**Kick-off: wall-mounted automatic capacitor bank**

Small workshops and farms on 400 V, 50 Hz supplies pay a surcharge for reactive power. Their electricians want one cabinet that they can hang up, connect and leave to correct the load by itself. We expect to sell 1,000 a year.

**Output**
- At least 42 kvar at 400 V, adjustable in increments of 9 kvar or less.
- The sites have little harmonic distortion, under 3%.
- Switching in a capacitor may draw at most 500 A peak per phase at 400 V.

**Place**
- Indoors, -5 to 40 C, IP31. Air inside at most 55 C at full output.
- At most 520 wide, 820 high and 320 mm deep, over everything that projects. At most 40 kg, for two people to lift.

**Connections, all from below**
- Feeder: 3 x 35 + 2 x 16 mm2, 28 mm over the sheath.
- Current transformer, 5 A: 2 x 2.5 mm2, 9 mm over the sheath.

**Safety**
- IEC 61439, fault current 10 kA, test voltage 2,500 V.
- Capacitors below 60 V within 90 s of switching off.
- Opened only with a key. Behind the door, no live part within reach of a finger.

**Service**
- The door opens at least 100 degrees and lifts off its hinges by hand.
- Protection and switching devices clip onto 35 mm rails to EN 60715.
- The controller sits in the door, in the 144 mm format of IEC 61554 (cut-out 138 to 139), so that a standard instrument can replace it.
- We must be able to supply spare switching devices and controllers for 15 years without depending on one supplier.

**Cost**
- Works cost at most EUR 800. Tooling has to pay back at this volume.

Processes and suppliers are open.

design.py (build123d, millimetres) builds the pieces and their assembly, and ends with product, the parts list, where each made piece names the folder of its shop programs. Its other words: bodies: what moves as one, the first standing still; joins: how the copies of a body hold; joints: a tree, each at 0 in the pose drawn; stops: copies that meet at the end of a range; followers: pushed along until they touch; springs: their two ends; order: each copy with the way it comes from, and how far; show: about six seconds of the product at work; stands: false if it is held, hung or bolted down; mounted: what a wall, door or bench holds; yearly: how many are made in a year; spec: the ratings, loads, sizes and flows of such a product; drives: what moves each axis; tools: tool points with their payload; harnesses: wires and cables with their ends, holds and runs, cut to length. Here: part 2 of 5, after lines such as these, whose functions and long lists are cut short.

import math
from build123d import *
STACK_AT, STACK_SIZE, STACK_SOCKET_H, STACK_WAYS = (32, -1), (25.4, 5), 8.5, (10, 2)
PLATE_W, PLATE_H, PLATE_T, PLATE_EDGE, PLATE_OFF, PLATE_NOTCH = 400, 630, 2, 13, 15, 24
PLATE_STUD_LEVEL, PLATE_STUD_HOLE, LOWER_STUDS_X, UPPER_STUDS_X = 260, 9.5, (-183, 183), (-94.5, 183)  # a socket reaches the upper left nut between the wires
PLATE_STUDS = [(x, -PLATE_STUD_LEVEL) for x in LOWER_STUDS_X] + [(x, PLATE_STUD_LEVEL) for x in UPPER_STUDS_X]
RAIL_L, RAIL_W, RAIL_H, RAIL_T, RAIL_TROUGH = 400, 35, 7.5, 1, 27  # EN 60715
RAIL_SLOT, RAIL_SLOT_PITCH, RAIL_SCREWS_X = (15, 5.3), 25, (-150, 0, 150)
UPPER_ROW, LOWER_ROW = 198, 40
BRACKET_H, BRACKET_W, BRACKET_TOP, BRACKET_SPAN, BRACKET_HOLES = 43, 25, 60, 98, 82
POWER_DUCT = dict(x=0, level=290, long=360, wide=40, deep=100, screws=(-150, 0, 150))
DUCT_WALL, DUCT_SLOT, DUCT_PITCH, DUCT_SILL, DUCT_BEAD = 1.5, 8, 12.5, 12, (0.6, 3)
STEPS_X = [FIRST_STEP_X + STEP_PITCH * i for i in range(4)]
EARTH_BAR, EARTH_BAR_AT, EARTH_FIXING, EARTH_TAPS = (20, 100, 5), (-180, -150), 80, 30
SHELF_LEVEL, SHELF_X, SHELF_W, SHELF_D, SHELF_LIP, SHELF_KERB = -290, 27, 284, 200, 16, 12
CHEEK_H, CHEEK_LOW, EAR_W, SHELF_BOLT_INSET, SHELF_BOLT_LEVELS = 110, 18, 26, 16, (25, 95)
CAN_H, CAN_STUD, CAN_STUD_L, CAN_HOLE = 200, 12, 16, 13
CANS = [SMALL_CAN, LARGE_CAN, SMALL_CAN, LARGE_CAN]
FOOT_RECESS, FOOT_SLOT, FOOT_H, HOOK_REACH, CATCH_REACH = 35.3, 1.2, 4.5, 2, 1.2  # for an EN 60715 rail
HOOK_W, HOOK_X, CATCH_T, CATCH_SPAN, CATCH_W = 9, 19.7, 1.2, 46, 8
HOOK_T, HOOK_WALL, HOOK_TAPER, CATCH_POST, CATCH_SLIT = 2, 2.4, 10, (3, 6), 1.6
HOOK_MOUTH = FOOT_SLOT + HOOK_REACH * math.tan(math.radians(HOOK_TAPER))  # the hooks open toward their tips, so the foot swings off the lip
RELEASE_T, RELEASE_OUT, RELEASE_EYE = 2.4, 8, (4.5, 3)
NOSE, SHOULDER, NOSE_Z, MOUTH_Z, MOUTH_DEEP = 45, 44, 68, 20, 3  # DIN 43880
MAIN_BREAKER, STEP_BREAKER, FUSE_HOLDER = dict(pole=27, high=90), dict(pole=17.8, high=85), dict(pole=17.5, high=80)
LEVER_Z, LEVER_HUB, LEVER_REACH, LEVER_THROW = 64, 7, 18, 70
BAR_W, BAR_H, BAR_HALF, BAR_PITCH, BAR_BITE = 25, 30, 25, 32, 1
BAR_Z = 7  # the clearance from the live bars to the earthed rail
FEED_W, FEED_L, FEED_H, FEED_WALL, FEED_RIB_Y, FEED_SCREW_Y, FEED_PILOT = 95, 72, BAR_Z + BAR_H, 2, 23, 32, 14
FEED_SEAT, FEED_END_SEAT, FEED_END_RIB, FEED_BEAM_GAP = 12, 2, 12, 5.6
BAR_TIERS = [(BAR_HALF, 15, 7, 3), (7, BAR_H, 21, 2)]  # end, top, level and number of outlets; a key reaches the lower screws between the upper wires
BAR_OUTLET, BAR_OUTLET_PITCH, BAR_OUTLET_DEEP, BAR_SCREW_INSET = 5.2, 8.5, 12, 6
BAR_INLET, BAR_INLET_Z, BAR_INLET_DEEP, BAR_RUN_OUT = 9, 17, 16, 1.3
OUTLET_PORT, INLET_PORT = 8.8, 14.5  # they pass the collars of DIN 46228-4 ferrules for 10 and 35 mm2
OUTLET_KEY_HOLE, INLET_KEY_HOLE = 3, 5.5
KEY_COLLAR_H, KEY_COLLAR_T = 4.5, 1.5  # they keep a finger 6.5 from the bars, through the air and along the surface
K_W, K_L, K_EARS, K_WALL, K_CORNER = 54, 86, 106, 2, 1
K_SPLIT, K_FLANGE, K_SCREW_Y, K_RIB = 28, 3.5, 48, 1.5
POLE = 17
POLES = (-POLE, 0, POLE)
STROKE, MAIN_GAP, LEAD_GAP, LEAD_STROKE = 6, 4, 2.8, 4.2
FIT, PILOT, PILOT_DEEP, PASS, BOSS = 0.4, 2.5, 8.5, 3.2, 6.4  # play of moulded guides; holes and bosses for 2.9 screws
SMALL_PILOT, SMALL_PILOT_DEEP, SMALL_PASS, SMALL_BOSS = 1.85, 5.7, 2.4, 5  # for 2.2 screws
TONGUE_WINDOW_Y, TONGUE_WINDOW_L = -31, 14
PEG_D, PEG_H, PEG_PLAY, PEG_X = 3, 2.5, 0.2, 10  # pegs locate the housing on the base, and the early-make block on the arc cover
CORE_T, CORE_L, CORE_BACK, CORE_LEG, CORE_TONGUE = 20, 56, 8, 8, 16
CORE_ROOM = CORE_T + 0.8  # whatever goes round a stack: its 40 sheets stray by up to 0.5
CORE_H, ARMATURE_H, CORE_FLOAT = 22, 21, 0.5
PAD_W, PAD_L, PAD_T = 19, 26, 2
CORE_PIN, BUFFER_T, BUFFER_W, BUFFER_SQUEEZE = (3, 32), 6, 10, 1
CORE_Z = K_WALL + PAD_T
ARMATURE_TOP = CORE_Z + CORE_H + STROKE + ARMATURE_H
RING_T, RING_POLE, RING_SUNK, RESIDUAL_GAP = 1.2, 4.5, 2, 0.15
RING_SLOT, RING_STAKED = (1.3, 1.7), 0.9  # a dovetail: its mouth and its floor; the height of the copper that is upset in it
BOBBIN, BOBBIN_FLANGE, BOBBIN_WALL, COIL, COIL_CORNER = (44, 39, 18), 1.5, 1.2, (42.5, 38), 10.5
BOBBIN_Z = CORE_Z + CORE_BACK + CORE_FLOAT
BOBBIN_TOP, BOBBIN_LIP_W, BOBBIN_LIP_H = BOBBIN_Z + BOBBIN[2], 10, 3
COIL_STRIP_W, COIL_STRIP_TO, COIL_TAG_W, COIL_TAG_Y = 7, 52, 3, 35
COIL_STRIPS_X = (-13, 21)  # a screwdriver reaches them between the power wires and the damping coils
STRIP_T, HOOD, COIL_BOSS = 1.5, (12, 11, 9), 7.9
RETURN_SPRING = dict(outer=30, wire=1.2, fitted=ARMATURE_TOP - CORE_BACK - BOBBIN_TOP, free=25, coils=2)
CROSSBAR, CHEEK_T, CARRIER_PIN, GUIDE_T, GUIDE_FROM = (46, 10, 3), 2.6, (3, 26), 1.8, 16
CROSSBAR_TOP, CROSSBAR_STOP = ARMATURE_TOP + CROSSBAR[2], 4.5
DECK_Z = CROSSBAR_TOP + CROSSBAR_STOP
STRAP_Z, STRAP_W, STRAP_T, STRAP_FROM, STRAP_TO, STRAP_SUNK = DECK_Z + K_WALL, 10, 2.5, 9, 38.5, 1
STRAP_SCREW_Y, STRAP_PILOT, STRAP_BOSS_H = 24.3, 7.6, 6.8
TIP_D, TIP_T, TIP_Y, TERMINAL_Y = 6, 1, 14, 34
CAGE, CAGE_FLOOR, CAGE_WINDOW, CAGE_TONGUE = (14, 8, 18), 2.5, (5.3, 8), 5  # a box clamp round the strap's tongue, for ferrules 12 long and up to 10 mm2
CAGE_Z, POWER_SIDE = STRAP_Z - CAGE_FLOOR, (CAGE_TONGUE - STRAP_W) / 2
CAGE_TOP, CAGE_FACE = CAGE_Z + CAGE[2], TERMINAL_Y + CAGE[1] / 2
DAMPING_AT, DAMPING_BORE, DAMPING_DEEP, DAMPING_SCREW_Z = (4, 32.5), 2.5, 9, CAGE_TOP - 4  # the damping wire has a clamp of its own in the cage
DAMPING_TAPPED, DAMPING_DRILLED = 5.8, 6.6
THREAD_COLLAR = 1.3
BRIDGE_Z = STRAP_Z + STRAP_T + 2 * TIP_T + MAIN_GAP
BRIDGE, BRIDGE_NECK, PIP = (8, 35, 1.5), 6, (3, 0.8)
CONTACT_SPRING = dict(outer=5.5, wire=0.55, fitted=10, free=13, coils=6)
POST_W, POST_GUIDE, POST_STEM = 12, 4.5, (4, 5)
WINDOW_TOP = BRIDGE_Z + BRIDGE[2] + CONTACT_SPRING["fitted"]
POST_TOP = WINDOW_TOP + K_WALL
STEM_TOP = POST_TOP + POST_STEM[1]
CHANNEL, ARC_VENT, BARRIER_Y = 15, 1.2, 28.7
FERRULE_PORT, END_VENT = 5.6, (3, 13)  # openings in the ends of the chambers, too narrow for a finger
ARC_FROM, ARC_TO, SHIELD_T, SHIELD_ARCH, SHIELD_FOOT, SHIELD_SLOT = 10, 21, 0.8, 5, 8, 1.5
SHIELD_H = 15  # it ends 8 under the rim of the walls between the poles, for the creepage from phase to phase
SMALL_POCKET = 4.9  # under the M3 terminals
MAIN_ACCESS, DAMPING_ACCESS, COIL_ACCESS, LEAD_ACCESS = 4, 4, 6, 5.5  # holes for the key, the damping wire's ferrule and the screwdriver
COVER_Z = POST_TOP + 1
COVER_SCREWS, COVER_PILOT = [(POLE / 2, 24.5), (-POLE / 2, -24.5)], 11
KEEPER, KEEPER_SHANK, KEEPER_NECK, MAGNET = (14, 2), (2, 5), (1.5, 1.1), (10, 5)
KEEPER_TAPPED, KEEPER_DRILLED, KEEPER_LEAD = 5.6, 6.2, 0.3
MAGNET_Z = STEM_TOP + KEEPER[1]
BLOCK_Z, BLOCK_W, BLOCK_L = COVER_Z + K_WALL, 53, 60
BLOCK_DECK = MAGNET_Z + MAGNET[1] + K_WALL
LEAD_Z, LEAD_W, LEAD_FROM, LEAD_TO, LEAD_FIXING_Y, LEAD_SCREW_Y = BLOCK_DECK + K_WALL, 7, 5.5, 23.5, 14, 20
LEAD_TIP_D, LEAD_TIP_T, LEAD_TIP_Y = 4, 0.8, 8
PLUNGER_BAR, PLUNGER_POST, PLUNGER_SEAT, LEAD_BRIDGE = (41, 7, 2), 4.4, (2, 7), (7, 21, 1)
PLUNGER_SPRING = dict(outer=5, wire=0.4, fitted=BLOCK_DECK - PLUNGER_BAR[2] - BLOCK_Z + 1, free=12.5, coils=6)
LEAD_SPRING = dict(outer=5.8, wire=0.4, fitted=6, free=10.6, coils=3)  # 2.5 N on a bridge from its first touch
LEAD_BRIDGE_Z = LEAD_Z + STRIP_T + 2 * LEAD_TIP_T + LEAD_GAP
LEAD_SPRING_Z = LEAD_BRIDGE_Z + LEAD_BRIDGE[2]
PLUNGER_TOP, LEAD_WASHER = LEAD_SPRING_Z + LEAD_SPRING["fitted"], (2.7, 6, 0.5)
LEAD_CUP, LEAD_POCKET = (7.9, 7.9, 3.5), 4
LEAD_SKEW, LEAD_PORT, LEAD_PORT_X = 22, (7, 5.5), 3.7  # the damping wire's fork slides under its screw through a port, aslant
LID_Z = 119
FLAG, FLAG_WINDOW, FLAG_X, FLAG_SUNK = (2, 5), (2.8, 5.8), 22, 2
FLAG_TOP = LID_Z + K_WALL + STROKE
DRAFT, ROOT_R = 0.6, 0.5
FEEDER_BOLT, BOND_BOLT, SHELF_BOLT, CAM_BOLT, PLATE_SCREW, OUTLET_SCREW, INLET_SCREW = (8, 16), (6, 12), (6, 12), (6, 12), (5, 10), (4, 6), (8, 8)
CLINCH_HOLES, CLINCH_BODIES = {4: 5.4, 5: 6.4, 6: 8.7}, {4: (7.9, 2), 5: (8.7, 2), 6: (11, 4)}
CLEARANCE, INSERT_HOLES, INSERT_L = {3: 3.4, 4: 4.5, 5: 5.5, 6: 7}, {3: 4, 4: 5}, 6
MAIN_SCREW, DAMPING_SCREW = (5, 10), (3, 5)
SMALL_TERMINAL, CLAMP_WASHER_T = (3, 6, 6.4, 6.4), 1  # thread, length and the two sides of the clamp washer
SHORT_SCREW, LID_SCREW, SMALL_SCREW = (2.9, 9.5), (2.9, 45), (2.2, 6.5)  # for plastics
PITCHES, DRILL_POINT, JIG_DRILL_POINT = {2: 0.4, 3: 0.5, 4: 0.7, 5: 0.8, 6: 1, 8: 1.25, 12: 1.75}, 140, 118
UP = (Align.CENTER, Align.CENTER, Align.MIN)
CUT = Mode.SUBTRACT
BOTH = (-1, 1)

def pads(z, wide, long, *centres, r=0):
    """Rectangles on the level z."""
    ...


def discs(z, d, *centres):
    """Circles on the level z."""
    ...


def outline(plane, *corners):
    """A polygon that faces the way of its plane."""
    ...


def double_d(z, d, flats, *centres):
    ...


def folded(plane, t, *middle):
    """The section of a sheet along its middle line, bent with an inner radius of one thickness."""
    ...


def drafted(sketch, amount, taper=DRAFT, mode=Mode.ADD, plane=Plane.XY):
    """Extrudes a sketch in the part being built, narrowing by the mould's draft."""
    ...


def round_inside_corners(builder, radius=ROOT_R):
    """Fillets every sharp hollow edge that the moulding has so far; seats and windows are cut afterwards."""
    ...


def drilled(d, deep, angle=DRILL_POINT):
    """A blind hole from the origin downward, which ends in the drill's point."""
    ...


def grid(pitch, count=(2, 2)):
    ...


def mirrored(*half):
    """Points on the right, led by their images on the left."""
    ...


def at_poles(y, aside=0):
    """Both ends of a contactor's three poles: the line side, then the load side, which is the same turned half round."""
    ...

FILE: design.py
def make_stacking_socket():
    with BuildPart() as socket:
        Box(*STACK_SIZE, STACK_SOCKET_H, align=UP)
        extrude(pads(STACK_SOCKET_H, 0.64, 0.64, *grid((2.54, 2.54), STACK_WAYS)), amount=-6, mode=CUT)
    return socket.part


# ======== Mounting plate and what it carries

SHELF_BOLTS = [(SHELF_X + side * (SHELF_W / 2 - SHELF_BOLT_INSET), SHELF_LEVEL + up) for side in BOTH for up in SHELF_BOLT_LEVELS]
BRACKET_SCREWS = [(x, UPPER_ROW + side * BRACKET_HOLES / 2) for x in RAIL_SCREWS_X for side in BOTH]
DUCT_SCREWS = [(POWER_DUCT["x"] + x, POWER_DUCT["level"]) for x in POWER_DUCT["screws"]]
EARTH_SCREWS = [(EARTH_BAR_AT[0], EARTH_BAR_AT[1] + side * EARTH_FIXING / 2) for side in BOTH]
PLATE_FIXINGS = [*[(x, LOWER_ROW) for x in RAIL_SCREWS_X], *BRACKET_SCREWS, *DUCT_SCREWS, *EARTH_SCREWS]
BOND_BOLT_AT, FEEDER_BOLT_AT = [(EARTH_BAR_AT[0], EARTH_BAR_AT[1] + side * EARTH_TAPS / 2) for side in BOTH]


def make_mounting_plate():
    edge = (PLATE_W - PLATE_T) / 2
    with BuildPart() as plate:
        extrude(folded(Plane.XZ, PLATE_T, *mirrored((edge, -PLATE_T / 2), (edge, -PLATE_EDGE))), amount=PLATE_H / 2, both=True)
        extrude(pads(0, 2 * PLATE_NOTCH, 2 * PLATE_NOTCH, *grid((PLATE_W, PLATE_H)), r=4), amount=-PLATE_EDGE, mode=CUT)  # the way to the wall screws
        extrude(discs(0, PLATE_STUD_HOLE, *PLATE_STUDS, BOND_BOLT_AT, FEEDER_BOLT_AT), amount=-PLATE_T, mode=CUT)
        extrude(discs(0, CLINCH_HOLES[6], *SHELF_BOLTS), amount=-PLATE_T, mode=CUT)
        extrude(discs(0, CLINCH_HOLES[5], *PLATE_FIXINGS), amount=-PLATE_T, mode=CUT)
    return plate.part


def make_rail_bracket():
    leg, mid = (BRACKET_TOP - PLATE_T) / 2, PLATE_T / 2
    with BuildPart() as bracket:
        extrude(folded(Plane.YZ, PLATE_T, *mirrored((leg, BRACKET_H - mid), (leg, mid), (BRACKET_SPAN / 2, mid))), amount=BRACKET_W / 2, both=True)
        extrude(discs(0, CLEARANCE[5], *grid((0, BRACKET_HOLES), (1, 2))), amount=PLATE_T, mode=CUT)
        extrude(discs(BRACKET_H, CLINCH_HOLES[5]), amount=-PLATE_T, mode=CUT)
    return bracket.part


def make_capacitor_shelf():
    """The back edge folds down and the front one up, which leaves a spanner its way to the nuts; the cheeks have ears that bolt to the plate."""
    t, mid, bend, cheek = PLATE_T, PLATE_T / 2, 2 * PLATE_T, (SHELF_W - PLATE_T) / 2
    with BuildPart() as shelf:
        lips = folded(Plane.YZ, t, (-SHELF_LIP, mid), (-mid, mid), (-mid, SHELF_D - mid), (SHELF_KERB, SHELF_D - mid))
        extrude(lips, amount=SHELF_W / 2 - bend - SHELF_LIP, both=True)
        extrude(folded(Plane.XY.offset(bend), t, *mirrored((cheek, -mid), (cheek, CHEEK_H))), amount=SHELF_D - 2 * bend)
        extrude(outline(Plane.YZ, (CHEEK_H, EAR_W), (CHEEK_H, SHELF_D - bend), (CHEEK_LOW, SHELF_D - bend)), amount=SHELF_W, both=True, mode=CUT)
        for side in BOTH:
            ear = folded(Plane.XZ.offset(-CHEEK_H), t, (side * (SHELF_W / 2 - EAR_W), mid), (side * cheek, mid), (side * cheek, EAR_W))
            extrude(ear, amount=CHEEK_H - 3 * bend)
        with BuildSketch(Plane.XZ):
            with Locations(*[(x - SHELF_X, can["out"]) for x, can in zip(STEPS_X, CANS)]):
                Circle(CAN_HOLE / 2)
        extrude(amount=t, mode=CUT)
        extrude(discs(0, CLEARANCE[6], *[(x - SHELF_X, y - SHELF_LEVEL) for x, y in SHELF_BOLTS]), amount=t, mode=CUT)
    return shelf.part


def make_earth_bar():
    with BuildPart() as bar:
        Box(*EARTH_BAR, align=UP)
        extrude(discs(0, CLEARANCE[5], *grid((0, EARTH_FIXING), (1, 2))), amount=EARTH_BAR[2], mode=CUT)
        extrude(discs(0, 8, (0, EARTH_TAPS / 2)), amount=EARTH_BAR[2], mode=CUT)  # M8, for the feeder's earth
        extrude(discs(0, 6, (0, -EARTH_TAPS / 2)), amount=EARTH_BAR[2], mode=CUT)  # M6, for the bond to the body
    return bar.part


def make_din_rail():
    lip, out = RAIL_W / 2, RAIL_TROUGH / 2
    with BuildPart() as rail:
        section = mirrored((out, 0), (out, RAIL_H - RAIL_T), (lip, RAIL_H - RAIL_T), (lip, RAIL_H), (out - RAIL_T, RAIL_H), (out - RAIL_T, RAIL_T))
        extrude(outline(Plane.YZ, *section), amount=RAIL_L / 2, both=True)
        with BuildSketch():
            with GridLocations(RAIL_SLOT_PITCH, 0, RAIL_L // RAIL_SLOT_PITCH - 1, 1):
                SlotOverall(*RAIL_SLOT)
        extrude(amount=RAIL_T, mode=CUT)
    return rail.part


def duct_slots(long):
    return grid((DUCT_PITCH, 0), (int(long / DUCT_PITCH), 1))


def slotted_duct(long, wide, deep, screws, **_):
    with BuildPart() as duct:
        Box(long, wide, deep, align=UP)
        extrude(pads(DUCT_WALL, long, wide - 2 * DUCT_WALL), amount=deep, mode=CUT)
        extrude(pads(DUCT_SILL, DUCT_SLOT, wide, *duct_slots(long)), amount=deep, mode=CUT)
        extrude(pads(deep - DUCT_BEAD[1], long, 2 * DUCT_BEAD[0], *grid((0, wide), (1, 2))), amount=-2, mode=CUT)
        extrude(discs(0, CLEARANCE[5], *[(x, 0) for x in screws]), amount=DUCT_WALL, mode=CUT)
    return duct.part


def duct_lid(long, wide, **_):
    with BuildPart() as lid:
        extrude(pads(DUCT_WALL, long, wide + 2 * DUCT_WALL), amount=-6)
        extrude(pads(0, long, wide), amount=-DUCT_BEAD[1], mode=CUT)
        extrude(pads(0, long, wide - 2 * DUCT_BEAD[0]), amount=-6, mode=CUT)
    return lid.part


def make_power_duct():
    return slotted_duct(**POWER_DUCT)


def make_power_duct_lid():
    return duct_lid(**POWER_DUCT)


# ======== Distribution block


def release_gap(reach):
    """The section of the room between a device's floor and the tongue that frees its catch."""
    root = FOOT_RECESS / 2 + CATCH_T - 0.05
    flare, low = (reach - root) * math.tan(math.radians(DRAFT)), RELEASE_T - FOOT_H
    return outline(Plane.YZ, (-root, 0), (-reach, flare), (-reach, low - flare), (-root, low))


def add_rail_foot(floor, long, hook_x):
    """Two fixed hooks above; below, a barb on a beam, which bends aside as the foot swings onto the rail or a screwdriver pulls its tongue."""
    edge, wide, reach = FOOT_RECESS / 2, CATCH_SPAN + 2 * CATCH_POST[0], long / 2 + RELEASE_OUT
    drafted(pads(0, 2 * (hook_x + HOOK_T) + HOOK_W, HOOK_WALL, (0, edge + HOOK_WALL / 2)), -FOOT_H)
    tip, heel, under = RAIL_W / 2 - HOOK_REACH, RAIL_W / 2 + HOOK_REACH, -FOOT_SLOT - HOOK_T
    for side in BOTH:
        hook = outline(Plane.YZ.offset(side * hook_x), (tip, -HOOK_MOUTH), (RAIL_W / 2, -FOOT_SLOT), (heel, -FOOT_SLOT), (heel, under), (tip, under))
        extrude(hook, amount=HOOK_W / 2, both=True)
    drafted(pads(0, *CATCH_POST, *[(side * (CATCH_SPAN + CATCH_POST[0]) / 2, -edge - CATCH_POST[1] / 2) for side in BOTH]), -FOOT_H)
    drafted(pads(0, wide, CATCH_T, (0, -edge - CATCH_T / 2)), -FOOT_H)
    nose, root = CATCH_REACH - RAIL_W / 2, -edge - 0.2
    catch = outline(Plane.YZ, (root, -FOOT_SLOT), (nose, -FOOT_SLOT), (nose, -FOOT_SLOT - 0.6), (root, -FOOT_H), (-reach, -FOOT_H),
                    (-reach, RELEASE_T - FOOT_H), (root, RELEASE_T - FOOT_H))
    extrude(catch, amount=CATCH_W / 2, both=True)
    extrude(release_gap(reach), amount=CATCH_W / 2, both=True, mode=CUT)
    extrude(pads(0, *RELEASE_EYE, (0, RELEASE_OUT / 2 - reach), r=0.5), amount=-FOOT_H, mode=CUT)
    extrude(pads(-FOOT_SLOT, HOOK_W, 3, (-hook_x, edge - 1.4), (hook_x, edge - 1.4)), amount=floor + FOOT_SLOT, mode=CUT)  # windows over the hooks and the barb
    extrude(pads(-FOOT_SLOT, CATCH_W, CATCH_SLIT, (0, CATCH_SLIT / 2 - edge - 0.1)), amount=floor + FOOT_SLOT, mode=CUT)
    extrude(pads(0, CATCH_SPAN, CATCH_SLIT, (0, CATCH_SLIT / 2 - edge), (0, -edge - CATCH_T - CATCH_SLIT / 2)), amount=floor, mode=CUT)  # slits free the beam


FEED_POLES = grid((BAR_PITCH, 0), (3, 1))
FEED_SCREWS = grid((BAR_PITCH, 2 * FEED_SCREW_Y))
BAR_OUTLETS = [(x, end, top, level) for end, top, level, count in BAR_TIERS for x, _ in grid((BAR_OUTLET_PITCH, 0), (count, 1))]
BAR_SCREWS = [(x, end - BAR_SCREW_INSET, level + BAR_OUTLET / 2 - BAR_BITE) for x, end, _, level in BAR_OUTLETS]  # x, y, tip
BAR_INLET_SCREW = (0, BAR_INLET_DEEP / 2 - BAR_HALF)


def feed_ports(side):
    """The wire openings in the upper (1) or the lower (-1) wall of the distribution housing."""
    with BuildPart() as ports:
        with BuildSketch(Plane.XZ.offset(-side * (FEED_L - FEED_WALL) / 2)):
            with Locations(*[(x, BAR_Z) for x, _ in FEED_POLES]):
                if side < 0:
                    with Locations((0, BAR_INLET_Z)):
                        Circle(INLET_PORT / 2)
                else:
                    for _, _, level, count in BAR_TIERS:
                        with Locations((0, level)):
                            SlotCenterToCenter((count - 1) * BAR_OUTLET_PITCH, OUTLET_PORT)
        extrude(amount=FEED_WALL / 2 + FIT, both=True)
    return ports.part


def make_distribution_housing():
    inside, seat = (FEED_W - 2 * FEED_WALL, FEED_L - 2 * FEED_WALL), BAR_Z + FEED_SEAT
    with BuildPart() as housing:
        drafted(pads(FEED_H, FEED_W, FEED_L, r=2), -FEED_H)
        drafted(pads(FEED_H, *inside, r=1.2), FEED_WALL - FEED_H, mode=CUT)
        with BuildSketch(Plane.XY.offset(FEED_WALL)) as barriers:  # between the phases, clear of the catch's beam
            with GridLocations(BAR_PITCH, 0, 2, 1):
                Rectangle(FEED_WALL, FEED_L - FEED_WALL)
            with Locations((0, -(FOOT_RECESS + CATCH_T) / 2)):
                Rectangle(FEED_W, FEED_BEAM_GAP, mode=CUT)
        drafted(barriers.sketch, FEED_H - FEED_WALL)
        drafted(pads(FEED_WALL, FEED_W - FEED_WALL, FEED_WALL, (0, FEED_RIB_Y), (0, -FEED_RIB_Y)), seat - FEED_WALL)  # their notches take the torque of the clamp screws
        ends = [(x, side * (FEED_L - FEED_WALL - FEED_END_RIB) / 2) for x, _ in FEED_POLES for side in BOTH]
        drafted(pads(FEED_WALL, FEED_WALL, FEED_END_RIB, *ends), BAR_Z + FEED_END_SEAT - FEED_WALL)
        round_inside_corners(housing)
        drafted(pads(seat, BAR_W + FIT, 2 * BAR_HALF + FIT, *FEED_POLES), BAR_Z - seat, mode=CUT)
        drafted(discs(FEED_WALL, BOSS, *FEED_SCREWS), FEED_H - FEED_WALL)
        drafted(discs(FEED_H, PILOT, *FEED_SCREWS), -FEED_PILOT, mode=CUT)
        drafted(discs(0, PASS + FIT, *FEED_SCREWS), FEED_H - FEED_PILOT - FEED_WALL, mode=CUT)
        add([feed_ports(side) for side in BOTH], mode=CUT)
        add_rail_foot(FEED_WALL, FEED_L, BAR_PITCH)
    return housing.part


def make_distribution_bar():
    steps, low = [], 0
    for end, top, _, _ in BAR_TIERS:
        steps, low = steps + [(end, low), (end, top)], top
    with BuildPart() as bar:
        extrude(outline(Plane.YZ, (-BAR_HALF, 0), *steps, (-BAR_HALF, BAR_H)), amount=BAR_W / 2, both=True)
        add([Pos(x, end, level) * Rot(-90, 0, 0) * drilled(BAR_OUTLET, BAR_OUTLET_DEEP) for x, end, _, level in BAR_OUTLETS], mode=CUT)
        for x, y, tip in BAR_SCREWS:
            extrude(discs(BAR_H, OUTLET_SCREW[0], (x, y)), amount=tip - BAR_RUN_OUT - BAR_H, mode=CUT)  # M4
            add(Pos(x, y, tip) * drilled(OUTLET_SCREW[0] - PITCHES[OUTLET_SCREW[0]], 2 * BAR_RUN_OUT), mode=CUT)
        add(Pos(0, -BAR_HALF, BAR_INLET_Z) * Rot(90, 0, 0) * drilled(BAR_INLET, BAR_INLET_DEEP), mode=CUT)
        extrude(discs(BAR_H, INLET_SCREW[0], BAR_INLET_SCREW), amount=BAR_INLET_Z + 1 - BAR_H, mode=CUT)  # M8
    return bar.part


def make_distribution_cover():
    """It holds the bars in their seats; its collared holes pass a key, and keep the screws in."""
    top = FEED_WALL + KEY_COLLAR_H
    holes = {OUTLET_KEY_HOLE: [(pole + x, y) for pole, _ in FEED_POLES for x, y, _ in BAR_SCREWS], INLET_KEY_HOLE: [(pole, BAR_INLET_SCREW[1]) for pole, _ in FEED_POLES]}
    with BuildPart() as cover:
        extrude(pads(0, FEED_W, FEED_L, r=2), amount=FEED_WALL)
        for d, centres in holes.items():
            drafted(discs(FEED_WALL, d + 2 * KEY_COLLAR_T, *centres), KEY_COLLAR_H, taper=1)
        round_inside_corners(cover)
        for d, centres in holes.items():
            drafted(discs(0, d, *centres), top, taper=-1, mode=CUT)
        extrude(discs(0, PASS, *FEED_SCREWS), amount=FEED_WALL, mode=CUT)
    return cover.part


# ======== Capacitor contactor

CASE_SCREWS = [(0, K_SCREW_Y), (0, -K_SCREW_Y)]
COIL_SCREWS = [(x, K_SCREW_Y) for x in COIL_STRIPS_X]
WEB_CORING = (0, -K_L / 2 - 1)
HOODS = [(x, (K_EARS - HOOD[1]) / 2) for x, _ in COIL_SCREWS]
POSTS = [(x, 0) for x in POLES]
SHIELDS = at_poles((ARC_FROM + ARC_TO) / 2)
HOUSING_PEGS = [(side * PEG_X, side * K_SCREW_Y) for side in BOTH]
BLOCK_PEGS = grid([side - 2 * K_WALL - PEG_D - PEG_PLAY for side in (BLOCK_W, BLOCK_L)])[1:3]  # in two opposite corners
FLAGS = [(-FLAG_X, 0), (FLAG_X, 0)]
PLUNGER_PINS = [(-POLE, 0), (POLE, 0)]
DAMPING_CLAMP = Pos(DAMPING_AT[0], CAGE_FACE, DAMPING_SCREW_Z) * Rot(-90, 0, 0)
BOBBIN_BORE = (CORE_ROOM + 0.5, CORE_TONGUE + 0.8)  # at the wide end of its draft
BOBBIN_TUBE = (BOBBIN_BORE[0] + 2 * BOBBIN_WALL, BOBBIN_BORE[1] + 2 * BOBBIN_WALL)
RINGS = [Rot(0, 0, turn) * Pos(0, (CORE_L - RING_POLE) / 2, CORE_Z + CORE_H - RING_SUNK) for turn in (0, 180)]
PIN_Z, CORE_PIN_Z, PIN_HOLE = ARMATURE_TOP - CORE_BACK / 2, CORE_Z + CORE_BACK / 2, CARRIER_PIN[0] + 0.1
BUFFER_X = (CORE_ROOM + BUFFER_T) / 2


def cross_ribs(z, start, thick, pitch):
    """Four ribs that reach in from the side walls."""
    end = (K_W - K_WALL) / 2
    return pads(z, end - start, thick, *grid((start + end, pitch)))


def add_pegs(z, side, *centres):
    """Locating pegs on the level z, drafted and with a lead-in; side is 1 for up and -1 for down."""
    tip = PEG_D / 2 - PEG_H * math.tan(math.radians(DRAFT))
    with BuildPart(mode=Mode.PRIVATE) as peg:
        revolve(outline(Plane.XZ, *[(r, side * h) for r, h in ((0, 0), (PEG_D / 2, 0), (tip, PEG_H - FIT), (tip - FIT, PEG_H), (0, PEG_H))]), Axis.Z)
    add([Pos(x, y, z) * peg.part for x, y in centres])


def make_contactor_base():
    boss, nest = K_FLANGE - PILOT_DEEP - K_RIB, BOBBIN_Z - K_WALL
    with BuildPart() as base:
        drafted(pads(K_SPLIT, K_W, K_L), -K_SPLIT)
        drafted(pads(K_SPLIT, K_W, K_EARS), -K_FLANGE)
        drafted(pads(K_SPLIT, K_W - 2 * K_WALL, K_L - 2 * K_WALL, r=K_CORNER), K_WALL - K_SPLIT, mode=CUT)
        for pitch in (BUFFER_W + K_RIB, CORE_L - 2 * K_RIB):  # ribs nest the buffers and the core, and carry the bobbin
            drafted(cross_ribs(K_WALL, CORE_ROOM / 2, K_RIB, pitch), nest)
        drafted(pads(K_WALL, K_RIB, BUFFER_W + K_RIB, *grid((2 * (BUFFER_X + FIT) + BUFFER_T + K_RIB, 0), (2, 1))), nest)
        extrude(pads(K_WALL, PAD_W / 2, K_RIB, *grid((0, PAD_L + K_RIB + 2 * FIT), (1, 2))), amount=PAD_T / 2)
        drafted(discs(K_SPLIT - K_FLANGE, BOSS, CASE_SCREWS[0]), boss)
        drafted(discs(K_SPLIT - K_FLANGE, COIL_BOSS, *COIL_SCREWS), boss)
        round_inside_corners(base)
        drafted(discs(K_SPLIT - K_FLANGE, BOSS, CASE_SCREWS[1]), boss)
        web = outline(Plane.XY.offset(K_SPLIT - K_FLANGE), *mirrored((BOSS / 2 + FIT, 1 - K_L / 2), (BOSS / 2, -K_SCREW_Y)))  # ties the boss over the tongue to the wall
        drafted(web, boss)
        drafted(discs(K_SPLIT, PILOT, WEB_CORING), 1 - PILOT_DEEP, mode=CUT)
        drafted(discs(K_SPLIT, PILOT, *CASE_SCREWS), -PILOT_DEEP, mode=CUT)
        drafted(discs(K_SPLIT, SMALL_POCKET, *COIL_SCREWS), -PILOT_DEEP, mode=CUT)
        drafted(discs(K_SPLIT, PEG_D + PEG_PLAY, *HOUSING_PEGS), -K_FLANGE, mode=CUT)
        for wide, start in ((COIL_STRIP_W, K_L / 2), (COIL_TAG_W, COIL_TAG_Y)):
            extrude(pads(K_SPLIT, wide + 0.2, COIL_STRIP_TO - start + 0.2, *[(x, (start + COIL_STRIP_TO) / 2) for x, _ in COIL_SCREWS]), amount=-STRIP_T, mode=CUT)
        add_rail_foot(K_WALL, K_EARS, HOOK_X)
        extrude(pads(0, CATCH_W, TONGUE_WINDOW_L, (0, TONGUE_WINDOW_Y), r=K_CORNER), amount=K_WALL, mode=CUT)  # steel reaches through it to steady the mould's blade
    return base.part


def make_core_pad():
    with BuildPart() as pad:
        extrude(pads(K_WALL, PAD_W, PAD_L, r=1), amount=PAD_T)
    return pad.part


def make_core_buffer():
    """Drawn about its pin, with y toward the bobbin."""
    under, over = CORE_PIN_Z - K_WALL, BOBBIN_Z + BUFFER_SQUEEZE - CORE_PIN_Z
    with BuildPart() as buffer:
        extrude(pads(0, BUFFER_W, under + over, (0, (over - under) / 2), r=1), amount=BUFFER_T)
        extrude(discs(0, CORE_PIN[0]), amount=BUFFER_T, mode=CUT)
    return buffer.part


def e_section(back, face):
    """An E whose back lies on one level and whose poles end on the other."""
    root, leg = back + math.copysign(CORE_BACK, face - back), CORE_L / 2 - CORE_LEG
    return outline(Plane.YZ, *mirrored((CORE_TONGUE / 2, face), (CORE_TONGUE / 2, root), (leg, root), (leg, face), (CORE_L / 2, face), (CORE_L / 2, back)))


def ring_slot():
    """The dovetail across a pole, drawn about the shading ring that lies on its floor."""
    mouth, floor = RING_SLOT[0] / 2, RING_SLOT[1] / 2
    with BuildPart() as slot:
        section = mirrored((floor, 0), (mouth, RING_SUNK), (mouth, 2 * RING_SUNK))
        extrude(outline(Plane.YZ, *[(y - mouth - RING_POLE / 2, z) for y, z in section]), amount=CORE_T / 2, both=True)
    return slot.part


def make_fixed_core():
    with BuildPart() as core:
        extrude(e_section(CORE_Z, CORE_Z + CORE_H), amount=CORE_T / 2, both=True)
        add([ring * ring_slot() for ring in RINGS], mode=CUT)
        with Locations((0, 0, CORE_PIN_Z)):
            Cylinder(PIN_HOLE / 2, CORE_T, rotation=(0, 90, 0), mode=CUT)
        extrude(pads(CORE_Z + CORE_H, CORE_T, CORE_TONGUE), amount=-RESIDUAL_GAP, mode=CUT)  # the short tongue keeps the armature from sticking
    return core.part


def shading_ring_blank():
    with BuildPart() as ring:
        extrude(pads(0, CORE_ROOM + 2 * RING_T, RING_POLE + 0.1 + 2 * RING_T, r=0.8), amount=RING_T)
        extrude(pads(0, CORE_ROOM, RING_POLE + 0.1), amount=RING_T, mode=CUT)
    return ring.part


def make_shading_ring():
    """As staked: the side in the slot is upset until it fills the dovetail."""
    with BuildPart() as ring:
        add([shading_ring_blank(), ring_slot()])
        extrude(pads(RING_STAKED, CORE_T, RING_POLE, (0, -RING_POLE / 2)), amount=2 * RING_SUNK, mode=CUT)
    return ring.part


def make_armature():
    with BuildPart() as armature:
        extrude(e_section(ARMATURE_TOP, ARMATURE_TOP - ARMATURE_H), amount=CORE_T / 2, both=True)
        with Locations((0, 0, PIN_Z)):
            Cylinder(PIN_HOLE / 2, CORE_T, rotation=(0, 90, 0), mode=CUT)
    return armature.part


def make_bobbin():
    """Tube and flanges are drafted to both sides of the middle, where the slides part."""
    top, slope = BOBBIN_TOP, math.tan(math.radians(DRAFT))
    x, y, rim = BOBBIN_TUBE[0] / 2, BOBBIN_TUBE[1] / 2, BOBBIN[1] / 2
    low, high = BOBBIN_Z + BOBBIN_FLANGE, top - BOBBIN_FLANGE
    with BuildPart() as bobbin:
        extrude(pads(BOBBIN_Z, *BOBBIN[:2], r=2), amount=BOBBIN[2])
        room = outline(Plane.YZ, (0, low), (rim, low - rim * slope), (rim, high + rim * slope), (0, high), (-rim, high + rim * slope), (-rim, low - rim * slope))
        extrude(room, amount=BOBBIN[0], both=True, mode=CUT)
        with BuildSketch(Plane.XY.offset(BOBBIN_Z)) as tube:
            Polygon((x, 0), (x - y * slope, y), (y * slope - x, y), (-x, 0), (y * slope - x, -y), (x - y * slope, -y), align=None)
            fillet([corner for corner in tube.vertices() if abs(corner.Y) > 1], BOBBIN_WALL)
        extrude(amount=BOBBIN[2])
        seat = RETURN_SPRING["outer"] - 2 * RETURN_SPRING["wire"] - FIT
        extrude(double_d(top, seat, CORE_TONGUE) - discs(top, seat - 2 * BOBBIN_WALL), amount=BOBBIN_FLANGE)  # two arcs centre the spring
        for size in ((BOBBIN_TUBE[0], BOBBIN_LIP_W), (BOBBIN_LIP_W, BOBBIN_TUBE[1])):  # the armature's tongue never leaves these four lips
            drafted(pads(top, *size), BOBBIN_LIP_H)
        drafted(pads(top + BOBBIN_LIP_H, *BOBBIN_BORE), -BOBBIN[2] - BOBBIN_LIP_H, mode=CUT)
    return bobbin.part


def make_coil():
    low, high = BOBBIN_Z + BOBBIN_FLANGE, BOBBIN[2] - 2 * BOBBIN_FLANGE
    with BuildPart() as coil:
        extrude(pads(low, *COIL, r=COIL_CORNER), amount=high)
        extrude(pads(low, *BOBBIN_TUBE, r=1.2), amount=high, mode=CUT)
    return coil.part


def terminal_strip(wide, t, start, end, screw_y):
    """A drawn collar lengthens its thread."""
    with BuildPart() as strip:
        extrude(pads(0, wide, end - start, (0, (start + end) / 2), r=t / 2), amount=t)
        extrude(discs(0, SMALL_TERMINAL[0] + t, (0, screw_y)), amount=-THREAD_COLLAR)
        extrude(discs(t, SMALL_TERMINAL[0], (0, screw_y)), amount=-t - THREAD_COLLAR, mode=CUT)  # M3
    return strip.part


def make_coil_terminal():
    """Its tag reaches through the base's wall, and takes the coil's lead."""
    with BuildPart() as terminal:
        add(terminal_strip(COIL_STRIP_W, STRIP_T, K_L / 2, COIL_STRIP_TO, K_SCREW_Y))
        extrude(pads(0, COIL_TAG_W, K_L / 2 + STRIP_T - COIL_TAG_Y, (0, (K_L / 2 + STRIP_T + COIL_TAG_Y) / 2), r=STRIP_T / 2), amount=STRIP_T)
    return terminal.part


def make_fixed_contact():
    """Its tongue passes through the terminal cage, and holds that in its pocket."""
    edge, shoulder = STRAP_W / 2, CAGE_FACE - CAGE[1] - STRAP_T / 2
    with BuildPart() as contact:
        with BuildSketch() as blank:
            Polygon((-edge, STRAP_FROM), (edge, STRAP_FROM), (edge, shoulder), (CAGE_TONGUE - edge, shoulder), (CAGE_TONGUE - edge, STRAP_TO), (-edge, STRAP_TO), align=None)
            fillet(blank.vertices(), STRAP_T / 2)
            with Locations((0, STRAP_SCREW_Y)):
                Circle(PASS / 2, mode=CUT)
        extrude(amount=STRAP_T)
    return contact.part

def make_terminal_cage():
    """Its screw stands over the middle of the window, whose walls keep the ferrule under it, and presses the ferrule onto the strap."""
    with BuildPart() as cage:
        extrude(pads(CAGE_Z, *CAGE[:2], (0, TERMINAL_Y)), amount=CAGE[2])
        extrude(pads(STRAP_Z, CAGE_WINDOW[0], CAGE[1], (POWER_SIDE, TERMINAL_Y)), amount=CAGE_WINDOW[1], mode=CUT)
        extrude(discs(CAGE_TOP, MAIN_SCREW[0], (POWER_SIDE, TERMINAL_Y)), amount=STRAP_Z + CAGE_WINDOW[1] - CAGE_TOP, mode=CUT)  # M5
        add(Pos(*DAMPING_AT, CAGE_TOP) * drilled(DAMPING_BORE, DAMPING_DEEP, JIG_DRILL_POINT), mode=CUT)
        with Locations(DAMPING_CLAMP):
            add(drilled(DAMPING_SCREW[0] - PITCHES[DAMPING_SCREW[0]], DAMPING_DRILLED, JIG_DRILL_POINT), mode=CUT)
            Hole(DAMPING_SCREW[0] / 2, DAMPING_TAPPED)  # M3
    return cage.part


def make_leading_contact():
    with BuildPart() as contact:
        add(terminal_strip(LEAD_W, STRIP_T, LEAD_FROM, LEAD_TO, LEAD_SCREW_Y))
        extrude(discs(0, SMALL_PASS, (0, LEAD_FIXING_Y)), amount=STRIP_T, mode=CUT)
    return contact.part


def carrier_moulding():
    """Parted across its windows, each of which guides a bridge by its neck and is wider above to let it in."""
    half, cheek = CROSSBAR[1] / 2, (CORE_ROOM + CHEEK_T) / 2
    bars = [((0,), CROSSBAR[0], ARMATURE_TOP, CROSSBAR_TOP), (POLES, POST_W, ARMATURE_TOP, POST_TOP), ((0,), POST_STEM[0], WINDOW_TOP, STEM_TOP)]
    windows = [(BRIDGE_NECK + FIT, BRIDGE_Z - 0.05, 0.3), (BRIDGE[0] + FIT, BRIDGE_Z + POST_GUIDE, ROOT_R)]
    cored, top = BRIDGE_Z - K_WALL - CROSSBAR_TOP, WINDOW_TOP + 0.05
    with BuildPart() as carrier:
        for side in BOTH:
            for places, wide, low, high in bars:
                drafted(pads(0, wide, high - low, *[(x, (low + high) / 2) for x in places]), side * half, plane=Plane.XZ)
            pockets = pads(side * half, POST_W - 2 * K_WALL, cored, *[(x, CROSSBAR_TOP + cored / 2) for x in POLES], r=K_CORNER)
            drafted(pockets, side * (K_WALL / 2 - half), taper=1, mode=CUT, plane=Plane.XZ)
        round_inside_corners(carrier)
        for side in BOTH:
            drafted(pads(0, CHEEK_T, CORE_BACK + CROSSBAR[2], *[(x, PIN_Z + CROSSBAR[2] / 2) for x in (-cheek, cheek)]), side * half, plane=Plane.XZ)
            for wide, low, corner in windows:
                drafted(pads(side * half, wide, top - low, *[(x, (low + top) / 2) for x in POLES], r=corner), -side * half, mode=CUT, plane=Plane.XZ)
        extrude(discs(WINDOW_TOP - PIP[1], PIP[0], *POSTS), amount=2 * PIP[1])
        extrude(pads(POST_TOP - 1, *FLAG, *FLAGS), amount=FLAG_TOP - POST_TOP + 1)
    return carrier.part


def make_contact_carrier():
    with BuildPart() as carrier:
        add(carrier_moulding())
        add(Pos(0, 0, STEM_TOP) * drilled(KEEPER_SHANK[0] - PITCHES[KEEPER_SHANK[0]], KEEPER_DRILLED), mode=CUT)
        extrude(discs(STEM_TOP, KEEPER_SHANK[0]), amount=-KEEPER_TAPPED, mode=CUT)  # M2
        with Locations((0, 0, PIN_Z)):
            Cylinder(CARRIER_PIN[0] / 2, 2 * CORE_T, rotation=(0, 90, 0), mode=CUT)
    return carrier.part


def make_contact_bridge():
    with BuildPart() as bridge:
        extrude(pads(0, *BRIDGE[:2], r=2), amount=BRIDGE[2])
        extrude(pads(0, 4, CROSSBAR[1] + FIT, *grid((BRIDGE_NECK + 4, 0), (2, 1)), r=0.3), amount=BRIDGE[2], mode=CUT)
        extrude(discs(BRIDGE[2], PIP[0]), amount=PIP[1])  # half-sheared, to seat the spring
        extrude(discs(0, PIP[0] + 0.2), amount=PIP[1], mode=CUT)
    return bridge.part


def make_contact_tip():
    with BuildPart() as tip:
        extrude(discs(0, TIP_D), amount=TIP_T)
    return tip.part


def make_leading_tip():
    with BuildPart() as tip:
        extrude(discs(0, LEAD_TIP_D), amount=LEAD_TIP_T)
    return tip.part


def make_contactor_housing():
    deck, sunk, step = STRAP_Z + STRAP_SUNK, STRAP_Z + STRAP_SUNK - COVER_Z, (K_L + K_WALL + CAGE[1]) / 2 - TERMINAL_Y
    with BuildPart() as housing:
        drafted(pads(K_SPLIT, K_W, K_L), COVER_Z - K_SPLIT)
        drafted(pads(K_SPLIT, K_W, K_EARS), K_WALL)
        drafted(pads(K_SPLIT, K_W - 2 * K_WALL, K_L - 2 * K_WALL, r=K_CORNER), DECK_Z - K_SPLIT, mode=CUT)
        drafted(cross_ribs(DECK_Z, GUIDE_FROM, GUIDE_T, CROSSBAR[1] + 2 * FIT + GUIDE_T), BOBBIN_TOP - DECK_Z)  # they guide the carrier and hold the bobbin down
        drafted(pads(DECK_Z, K_WALL, CROSSBAR[1], *grid((POLE, 0), (2, 1))), -CROSSBAR_STOP)  # the open carrier rests on these
        drafted(pads(DECK_Z, K_W - K_WALL, step, *grid((0, K_L - K_WALL - step), (1, 2))), -CAGE_FLOOR)  # the deck steps down under the cages
        drafted(pads(COVER_Z, CHANNEL + FIT, K_L - 2 * K_WALL, *POSTS, r=K_CORNER), sunk, mode=CUT)
        round_inside_corners(housing)
        drafted(pads(COVER_Z, FERRULE_PORT + FIT, 3 * K_WALL, *at_poles(K_L / 2, POWER_SIDE)), STRAP_Z + STRAP_T - FIT - COVER_Z, mode=CUT)
        drafted(pads(COVER_Z, END_VENT[0], 3 * K_WALL, *at_poles(K_L / 2, DAMPING_AT[0])), -END_VENT[1], mode=CUT)
        drafted(discs(DECK_Z, BOSS, *at_poles(STRAP_SCREW_Y)), -STRAP_BOSS_H)
        drafted(pads(K_SPLIT, *HOOD[:2], *HOODS), HOOD[2])  # finger guards over the coil terminals
        drafted(pads(K_SPLIT, HOOD[0] - 2 * K_WALL, HOOD[1], *[(x, (K_L + HOOD[1]) / 2) for x, _ in HOODS]), HOOD[2] - K_WALL, mode=CUT)
        extrude(discs(K_SPLIT, COIL_ACCESS, *COIL_SCREWS), amount=HOOD[2], mode=CUT)
        extrude(discs(K_SPLIT, PASS, *CASE_SCREWS), amount=K_WALL, mode=CUT)
        add_pegs(K_SPLIT, -1, *HOUSING_PEGS)
        feet = [(x + side * (CHANNEL + FIT - SHIELD_SLOT) / 2, y) for x, y in at_poles(ARC_FROM + SHIELD_FOOT / 2) for side in BOTH]
        drafted(pads(COVER_Z, SHIELD_SLOT, SHIELD_FOOT + 1.5 * FIT, *feet), STRAP_Z - COVER_Z, mode=CUT)  # the shields stand in these
        drafted(discs(deck, BOSS, *COVER_SCREWS), -sunk)
        drafted(discs(COVER_Z, PILOT, *COVER_SCREWS), -COVER_PILOT, mode=CUT)
        drafted(discs(DECK_Z, PASS, *COVER_SCREWS), COVER_Z - COVER_PILOT - K_WALL - DECK_Z, mode=CUT)
        extrude(pads(deck, STRAP_W + 0.2, STRAP_TO - STRAP_FROM + 0.2, *at_poles((STRAP_FROM + STRAP_TO) / 2), r=K_CORNER), amount=-STRAP_SUNK, mode=CUT)
        drafted(pads(CAGE_Z - FIT, CAGE[0] + FIT, CAGE[1] + FIT, *at_poles(TERMINAL_Y)), 2 * CAGE_FLOOR, taper=-DRAFT, mode=CUT)  # pockets take the torque on the cages
        drafted(pads(CAGE_Z - FIT, STRAP_W + 2 * FIT, 2 * CAGE_FLOOR, *at_poles(CAGE_FACE), r=ROOT_R), 2 * CAGE_FLOOR, taper=-DRAFT, mode=CUT)
        drafted(discs(STRAP_Z, PILOT, *at_poles(STRAP_SCREW_Y)), -STRAP_PILOT, mode=CUT)
        extrude(pads(COVER_Z, POST_W + FIT, CROSSBAR[1] + FIT, *POSTS, r=ROOT_R), amount=DECK_Z - ROOT_R - COVER_Z, mode=CUT)
    return housing.part


def make_arc_shield():
    """A steel U round one break; its back arches over the fixed contact."""
    leg, back = (CHANNEL - FIT / 2 - SHIELD_T) / 2, ARC_TO - SHIELD_T / 2
    with BuildPart() as shield:
        extrude(folded(Plane.XY, SHIELD_T, *mirrored((leg, back), (leg, ARC_FROM))), amount=SHIELD_H)
        extrude(pads(0, CHANNEL, 2 * (ARC_TO - ARC_FROM - SHIELD_FOOT), (0, ARC_TO)), amount=SHIELD_ARCH, mode=CUT)
    return shield.part


def make_arc_cover():
    with BuildPart() as cover:
        extrude(pads(COVER_Z, BLOCK_W, K_L - 1), amount=K_WALL)
        drafted(pads(COVER_Z, CHANNEL - 2 * ARC_VENT, K_RIB, *at_poles(BARRIER_Y)), STRAP_Z + STRAP_T - COVER_Z)  # barriers keep the arc from the terminals; its gas vents past them
        drafted(pads(COVER_Z, CHANNEL - FIT, K_RIB, *SHIELDS), STRAP_Z + SHIELD_H - COVER_Z)  # ribs hold the shields down
        round_inside_corners(cover)
        guards = pads(COVER_Z, FERRULE_PORT, K_RIB, *at_poles((K_L - 1 - K_RIB) / 2, POWER_SIDE))  # they close the housing's slots above the ferrules
        drafted(guards, STRAP_Z + STRAP_T + FERRULE_PORT - FIT - COVER_Z)
        add_pegs(BLOCK_Z, 1, *BLOCK_PEGS)
        extrude(discs(COVER_Z, MAIN_ACCESS, *at_poles(TERMINAL_Y, POWER_SIDE)), amount=K_WALL, mode=CUT)
        extrude(discs(COVER_Z, DAMPING_ACCESS, *at_poles(DAMPING_AT[1], DAMPING_AT[0])), amount=K_WALL, mode=CUT)
        extrude(discs(COVER_Z, PASS, *COVER_SCREWS), amount=K_WALL, mode=CUT)
        extrude(discs(COVER_Z, KEEPER[0] + 3 * FIT), amount=K_WALL, mode=CUT)
        extrude(pads(COVER_Z, *FLAG_WINDOW, *FLAGS, r=ROOT_R), amount=K_WALL, mode=CUT)
        extrude(discs(BLOCK_Z, PLUNGER_SPRING["outer"] + FIT, *PLUNGER_PINS), amount=-1, mode=CUT)
    return cover.part


def make_keeper():
    """Screwed into the carrier with thread lock."""
    with BuildPart() as keeper:
        extrude(discs(-KEEPER_NECK[1], KEEPER_SHANK[0]), amount=KEEPER_NECK[1] - KEEPER_SHANK[1])  # M2
        chamfer(keeper.edges().group_by(Axis.Z)[0], KEEPER_LEAD)
        extrude(discs(0, KEEPER_NECK[0]), amount=-KEEPER_NECK[1])
        extrude(discs(0, KEEPER[0]), amount=KEEPER[1])
    return keeper.part


def make_magnet():
    with BuildPart() as magnet:
        extrude(discs(0, MAGNET[0]), amount=MAGNET[1])
        chamfer(magnet.edges().filter_by(GeomType.CIRCLE), 0.2)
    return magnet.part


def make_leading_plunger():
    """Its pins centre the springs and stop it on the arc cover, where the magnet lets go of the carrier."""
    under = BLOCK_DECK - PLUNGER_BAR[2]
    with BuildPart() as plunger:
        extrude(pads(BLOCK_DECK, *PLUNGER_BAR[:2]), amount=-PLUNGER_BAR[2])
        drafted(discs(BLOCK_DECK, MAGNET[0] + 3), MAGNET_Z + 0.5 - BLOCK_DECK)
        drafted(discs(under, PIP[0], *PLUNGER_PINS), LEAD_STROKE - PLUNGER_SPRING["fitted"])
        round_inside_corners(plunger)
        drafted(discs(MAGNET_Z, MAGNET[0] + 0.15), MAGNET[1], mode=CUT)
        drafted(discs(PLUNGER_TOP, PLUNGER_POST, *POSTS), BLOCK_DECK - PLUNGER_TOP, taper=-DRAFT)  # the bridges slide on the posts, and rest on the seats
        drafted(pads(BLOCK_DECK, *PLUNGER_SEAT, *POSTS), LEAD_BRIDGE_Z - BLOCK_DECK)
        drafted(discs(PLUNGER_TOP, SMALL_PILOT, *POSTS), -SMALL_SCREW[1] - FIT, mode=CUT)
    return plunger.part


def make_leading_bridge():
    with BuildPart() as bridge:
        extrude(pads(0, *LEAD_BRIDGE[:2], r=1), amount=LEAD_BRIDGE[2])
        extrude(discs(0, PLUNGER_POST + FIT), amount=LEAD_BRIDGE[2], mode=CUT)
    return bridge.part


def make_early_make_block():
    deck, way = LEAD_Z + STRAP_SUNK, LEAD_BRIDGE[0] + FIT
    guides = [spot for side in BOTH for spot in at_poles(LEAD_TIP_Y, side * (way + CHANNEL + FIT) / 4)]
    with BuildPart() as block:
        drafted(pads(BLOCK_Z, BLOCK_W, BLOCK_L), LID_Z - BLOCK_Z)
        drafted(pads(BLOCK_Z, BLOCK_W - 2 * K_WALL, BLOCK_L - 2 * K_WALL, r=K_CORNER), BLOCK_DECK - BLOCK_Z, mode=CUT)
        drafted(pads(LID_Z, CHANNEL, BLOCK_L - 2 * K_WALL, *POSTS, r=K_CORNER), deck - LID_Z, mode=CUT)
        drafted(pads(deck, (CHANNEL + FIT - way) / 2, K_RIB, *guides), LEAD_SPRING_Z + 1 - deck)  # they keep the bridges from turning
        round_inside_corners(block)
        drafted(pads(LID_Z, LEAD_PORT[0] + FIT, 3 * K_WALL, *at_poles(BLOCK_L / 2, LEAD_PORT_X)), deck - LID_Z, mode=CUT)
        drafted(discs(deck, BOSS, *COVER_SCREWS), LID_Z - deck)
        drafted(pads(BLOCK_DECK, BOSS, BOSS + K_WALL, *[(x, y + math.copysign(K_WALL / 2, y)) for x, y in COVER_SCREWS], r=K_CORNER), BLOCK_Z - BLOCK_DECK)  # pillars on the end walls
        for end in (BLOCK_Z, LID_Z):
            drafted(discs(end, PASS + 0.2, *COVER_SCREWS), BLOCK_DECK - end, mode=CUT)
        drafted(pads(BLOCK_DECK, *LEAD_CUP[:2], *at_poles(LEAD_SCREW_Y)), -LEAD_CUP[2])  # blind pockets under the screws
        drafted(pads(BLOCK_DECK, SMALL_BOSS, SMALL_BOSS, *at_poles(LEAD_FIXING_Y)), LEAD_Z - SMALL_PILOT_DEEP - 1 - BLOCK_DECK)
        extrude(pads(deck + ROOT_R, LEAD_W + 0.2, LEAD_TO - LEAD_FROM + 0.2, *at_poles((LEAD_FROM + LEAD_TO) / 2)), amount=-STRAP_SUNK - ROOT_R, mode=CUT)
        drafted(discs(LEAD_Z, SMALL_POCKET, *at_poles(LEAD_SCREW_Y)), -LEAD_POCKET, mode=CUT)
        drafted(discs(LEAD_Z, SMALL_PILOT, *at_poles(LEAD_FIXING_Y)), -SMALL_PILOT_DEEP, mode=CUT)
        extrude(pads(deck, PLUNGER_POST + 2 * FIT, PLUNGER_SEAT[1] + FIT, *POSTS, r=ROOT_R), amount=BLOCK_DECK - deck, mode=CUT)
        extrude(pads(LID_Z, *FLAG_WINDOW, *FLAGS, r=ROOT_R), amount=BLOCK_DECK - LID_Z, mode=CUT)
    return block.part


def make_early_make_lid():
    """Its two collars stand above the flags, so that no finger can push the contacts shut."""
    rim = FLAG_TOP + FLAG_SUNK
    with BuildPart() as lid:
        extrude(pads(LID_Z, BLOCK_W - 0.6, BLOCK_L - 0.6), amount=K_WALL)
        chamfer(lid.edges().group_by(Axis.Z)[-1], 0.6)
        drafted(pads(LID_Z, CHANNEL - 3 * FIT, K_RIB, *at_poles(LEAD_FIXING_Y)), LEAD_SPRING_Z - LID_Z)  # ribs screen the bridges from the screwdriver
        drafted(pads(LID_Z + K_WALL, *[side + 2 * K_RIB for side in FLAG_WINDOW], *FLAGS, r=K_RIB), rim - LID_Z - K_WALL)
        round_inside_corners(lid)
        guards = pads(LID_Z, LEAD_PORT[0], K_RIB, *at_poles((BLOCK_L - 0.6 - K_RIB) / 2, LEAD_PORT_X))  # they close the block's slots above the forks
        drafted(guards, LEAD_Z + STRAP_SUNK + LEAD_PORT[1] - LID_Z)
        extrude(discs(LID_Z, LEAD_ACCESS, *at_poles(LEAD_SCREW_Y)), amount=K_WALL, mode=CUT)
        extrude(discs(LID_Z, PASS, *COVER_SCREWS), amount=K_WALL, mode=CUT)
        drafted(pads(LID_Z, *FLAG_WINDOW, *FLAGS, r=ROOT_R), rim - LID_Z, taper=-DRAFT, mode=CUT)
    return lid.part


def coil_spring(outer, wire, fitted, **_):
    # Drawn as the room that its coils take
    with BuildPart() as spring:
        extrude(discs(0, outer), amount=fitted)
        extrude(discs(0, outer - 2 * wire), amount=fitted, mode=CUT)
    return spring.part


def make_return_spring():
    return coil_spring(**RETURN_SPRING)


def make_contact_spring():
    return coil_spring(**CONTACT_SPRING)


def make_plunger_spring():
    return coil_spring(**PLUNGER_SPRING)


def make_leading_spring():
    return coil_spring(**LEAD_SPRING)


# ======== Bought units


def rail_body(wide, high, shoulder, nose, front):
    """The outline of a modular device, with lips round an EN 60715 rail."""
    edge, lip = FOOT_RECESS / 2, RAIL_W / 2 - 1.5
    side = [(edge, 0), (edge, -FOOT_SLOT), (lip, -FOOT_SLOT), (lip, -FOOT_H), (high / 2, 2 - FOOT_H), (high / 2, shoulder), (nose / 2, shoulder), (nose / 2, front)]
    with BuildPart() as body:
        extrude(outline(Plane.YZ, *mirrored(*side)), amount=wide / 2, both=True)
    return body.part


def add_screw_wells(z, d, deep, *centres):
    """Finger-safe wells with a terminal screw's head at the bottom."""
    extrude(discs(z, d, *centres), amount=-deep, mode=CUT)
    add([Pos(x, y, z - deep) * pan_head(d - 1, 0.4 * d) for x, y in centres])


def modular_case(poles, pole, high, front):
    with BuildPart() as case:
        add(rail_body(poles * pole, high, SHOULDER, NOSE, front))
        extrude(pads(MOUTH_Z, 0.6 * pole, 2 * MOUTH_DEEP, *grid((pole, high), (poles, 2))), amount=0.3 * pole, both=True, mode=CUT)
        add_screw_wells(SHOULDER, 0.45 * pole, 8, *grid((pole, high - 20), (poles, 2)))
    return case.part


def breaker_case(pole, high):
    with BuildPart() as case:
        add(modular_case(3, pole, high, NOSE_Z))
        extrude(pads(NOSE_Z, 0.6, NOSE, *grid((pole, 0), (2, 1))), amount=-0.6, mode=CUT)
        extrude(pads(SHOULDER, 0.6, (high - NOSE) / 2, *grid((pole, (high + NOSE) / 2))), amount=-0.6, mode=CUT)
        extrude(pads(NOSE_Z, pole / 2 + FIT, 2 * LEVER_HUB + 2, *grid((pole, 0), (3, 1))), amount=LEVER_Z - LEVER_HUB - 1 - NOSE_Z, mode=CUT)
        with Locations((0, 0, LEVER_Z)):
            Cylinder(1.55, 2.8 * pole, rotation=(0, 90, 0), mode=CUT)
    return case.part


def breaker_lever(pole, **_):
    with BuildPart() as lever:
        Cylinder(1.5, 2.8 * pole - FIT, rotation=(0, 90, 0))
        with GridLocations(pole, 0, 3, 1):
            Cylinder(LEVER_HUB, pole / 2, rotation=(0, 90, 0))
            Box(pole / 2, 4, LEVER_REACH, align=UP)
        extrude(pads(LEVER_REACH, 2.8 * pole, 6, r=1), amount=-6)
    return lever.part


def make_main_breaker():
    return breaker_case(**MAIN_BREAKER)


def make_main_breaker_lever():
    return breaker_lever(**MAIN_BREAKER)


def make_step_breaker():
    return breaker_case(**STEP_BREAKER)


def make_step_breaker_lever():
    return breaker_lever(**STEP_BREAKER)
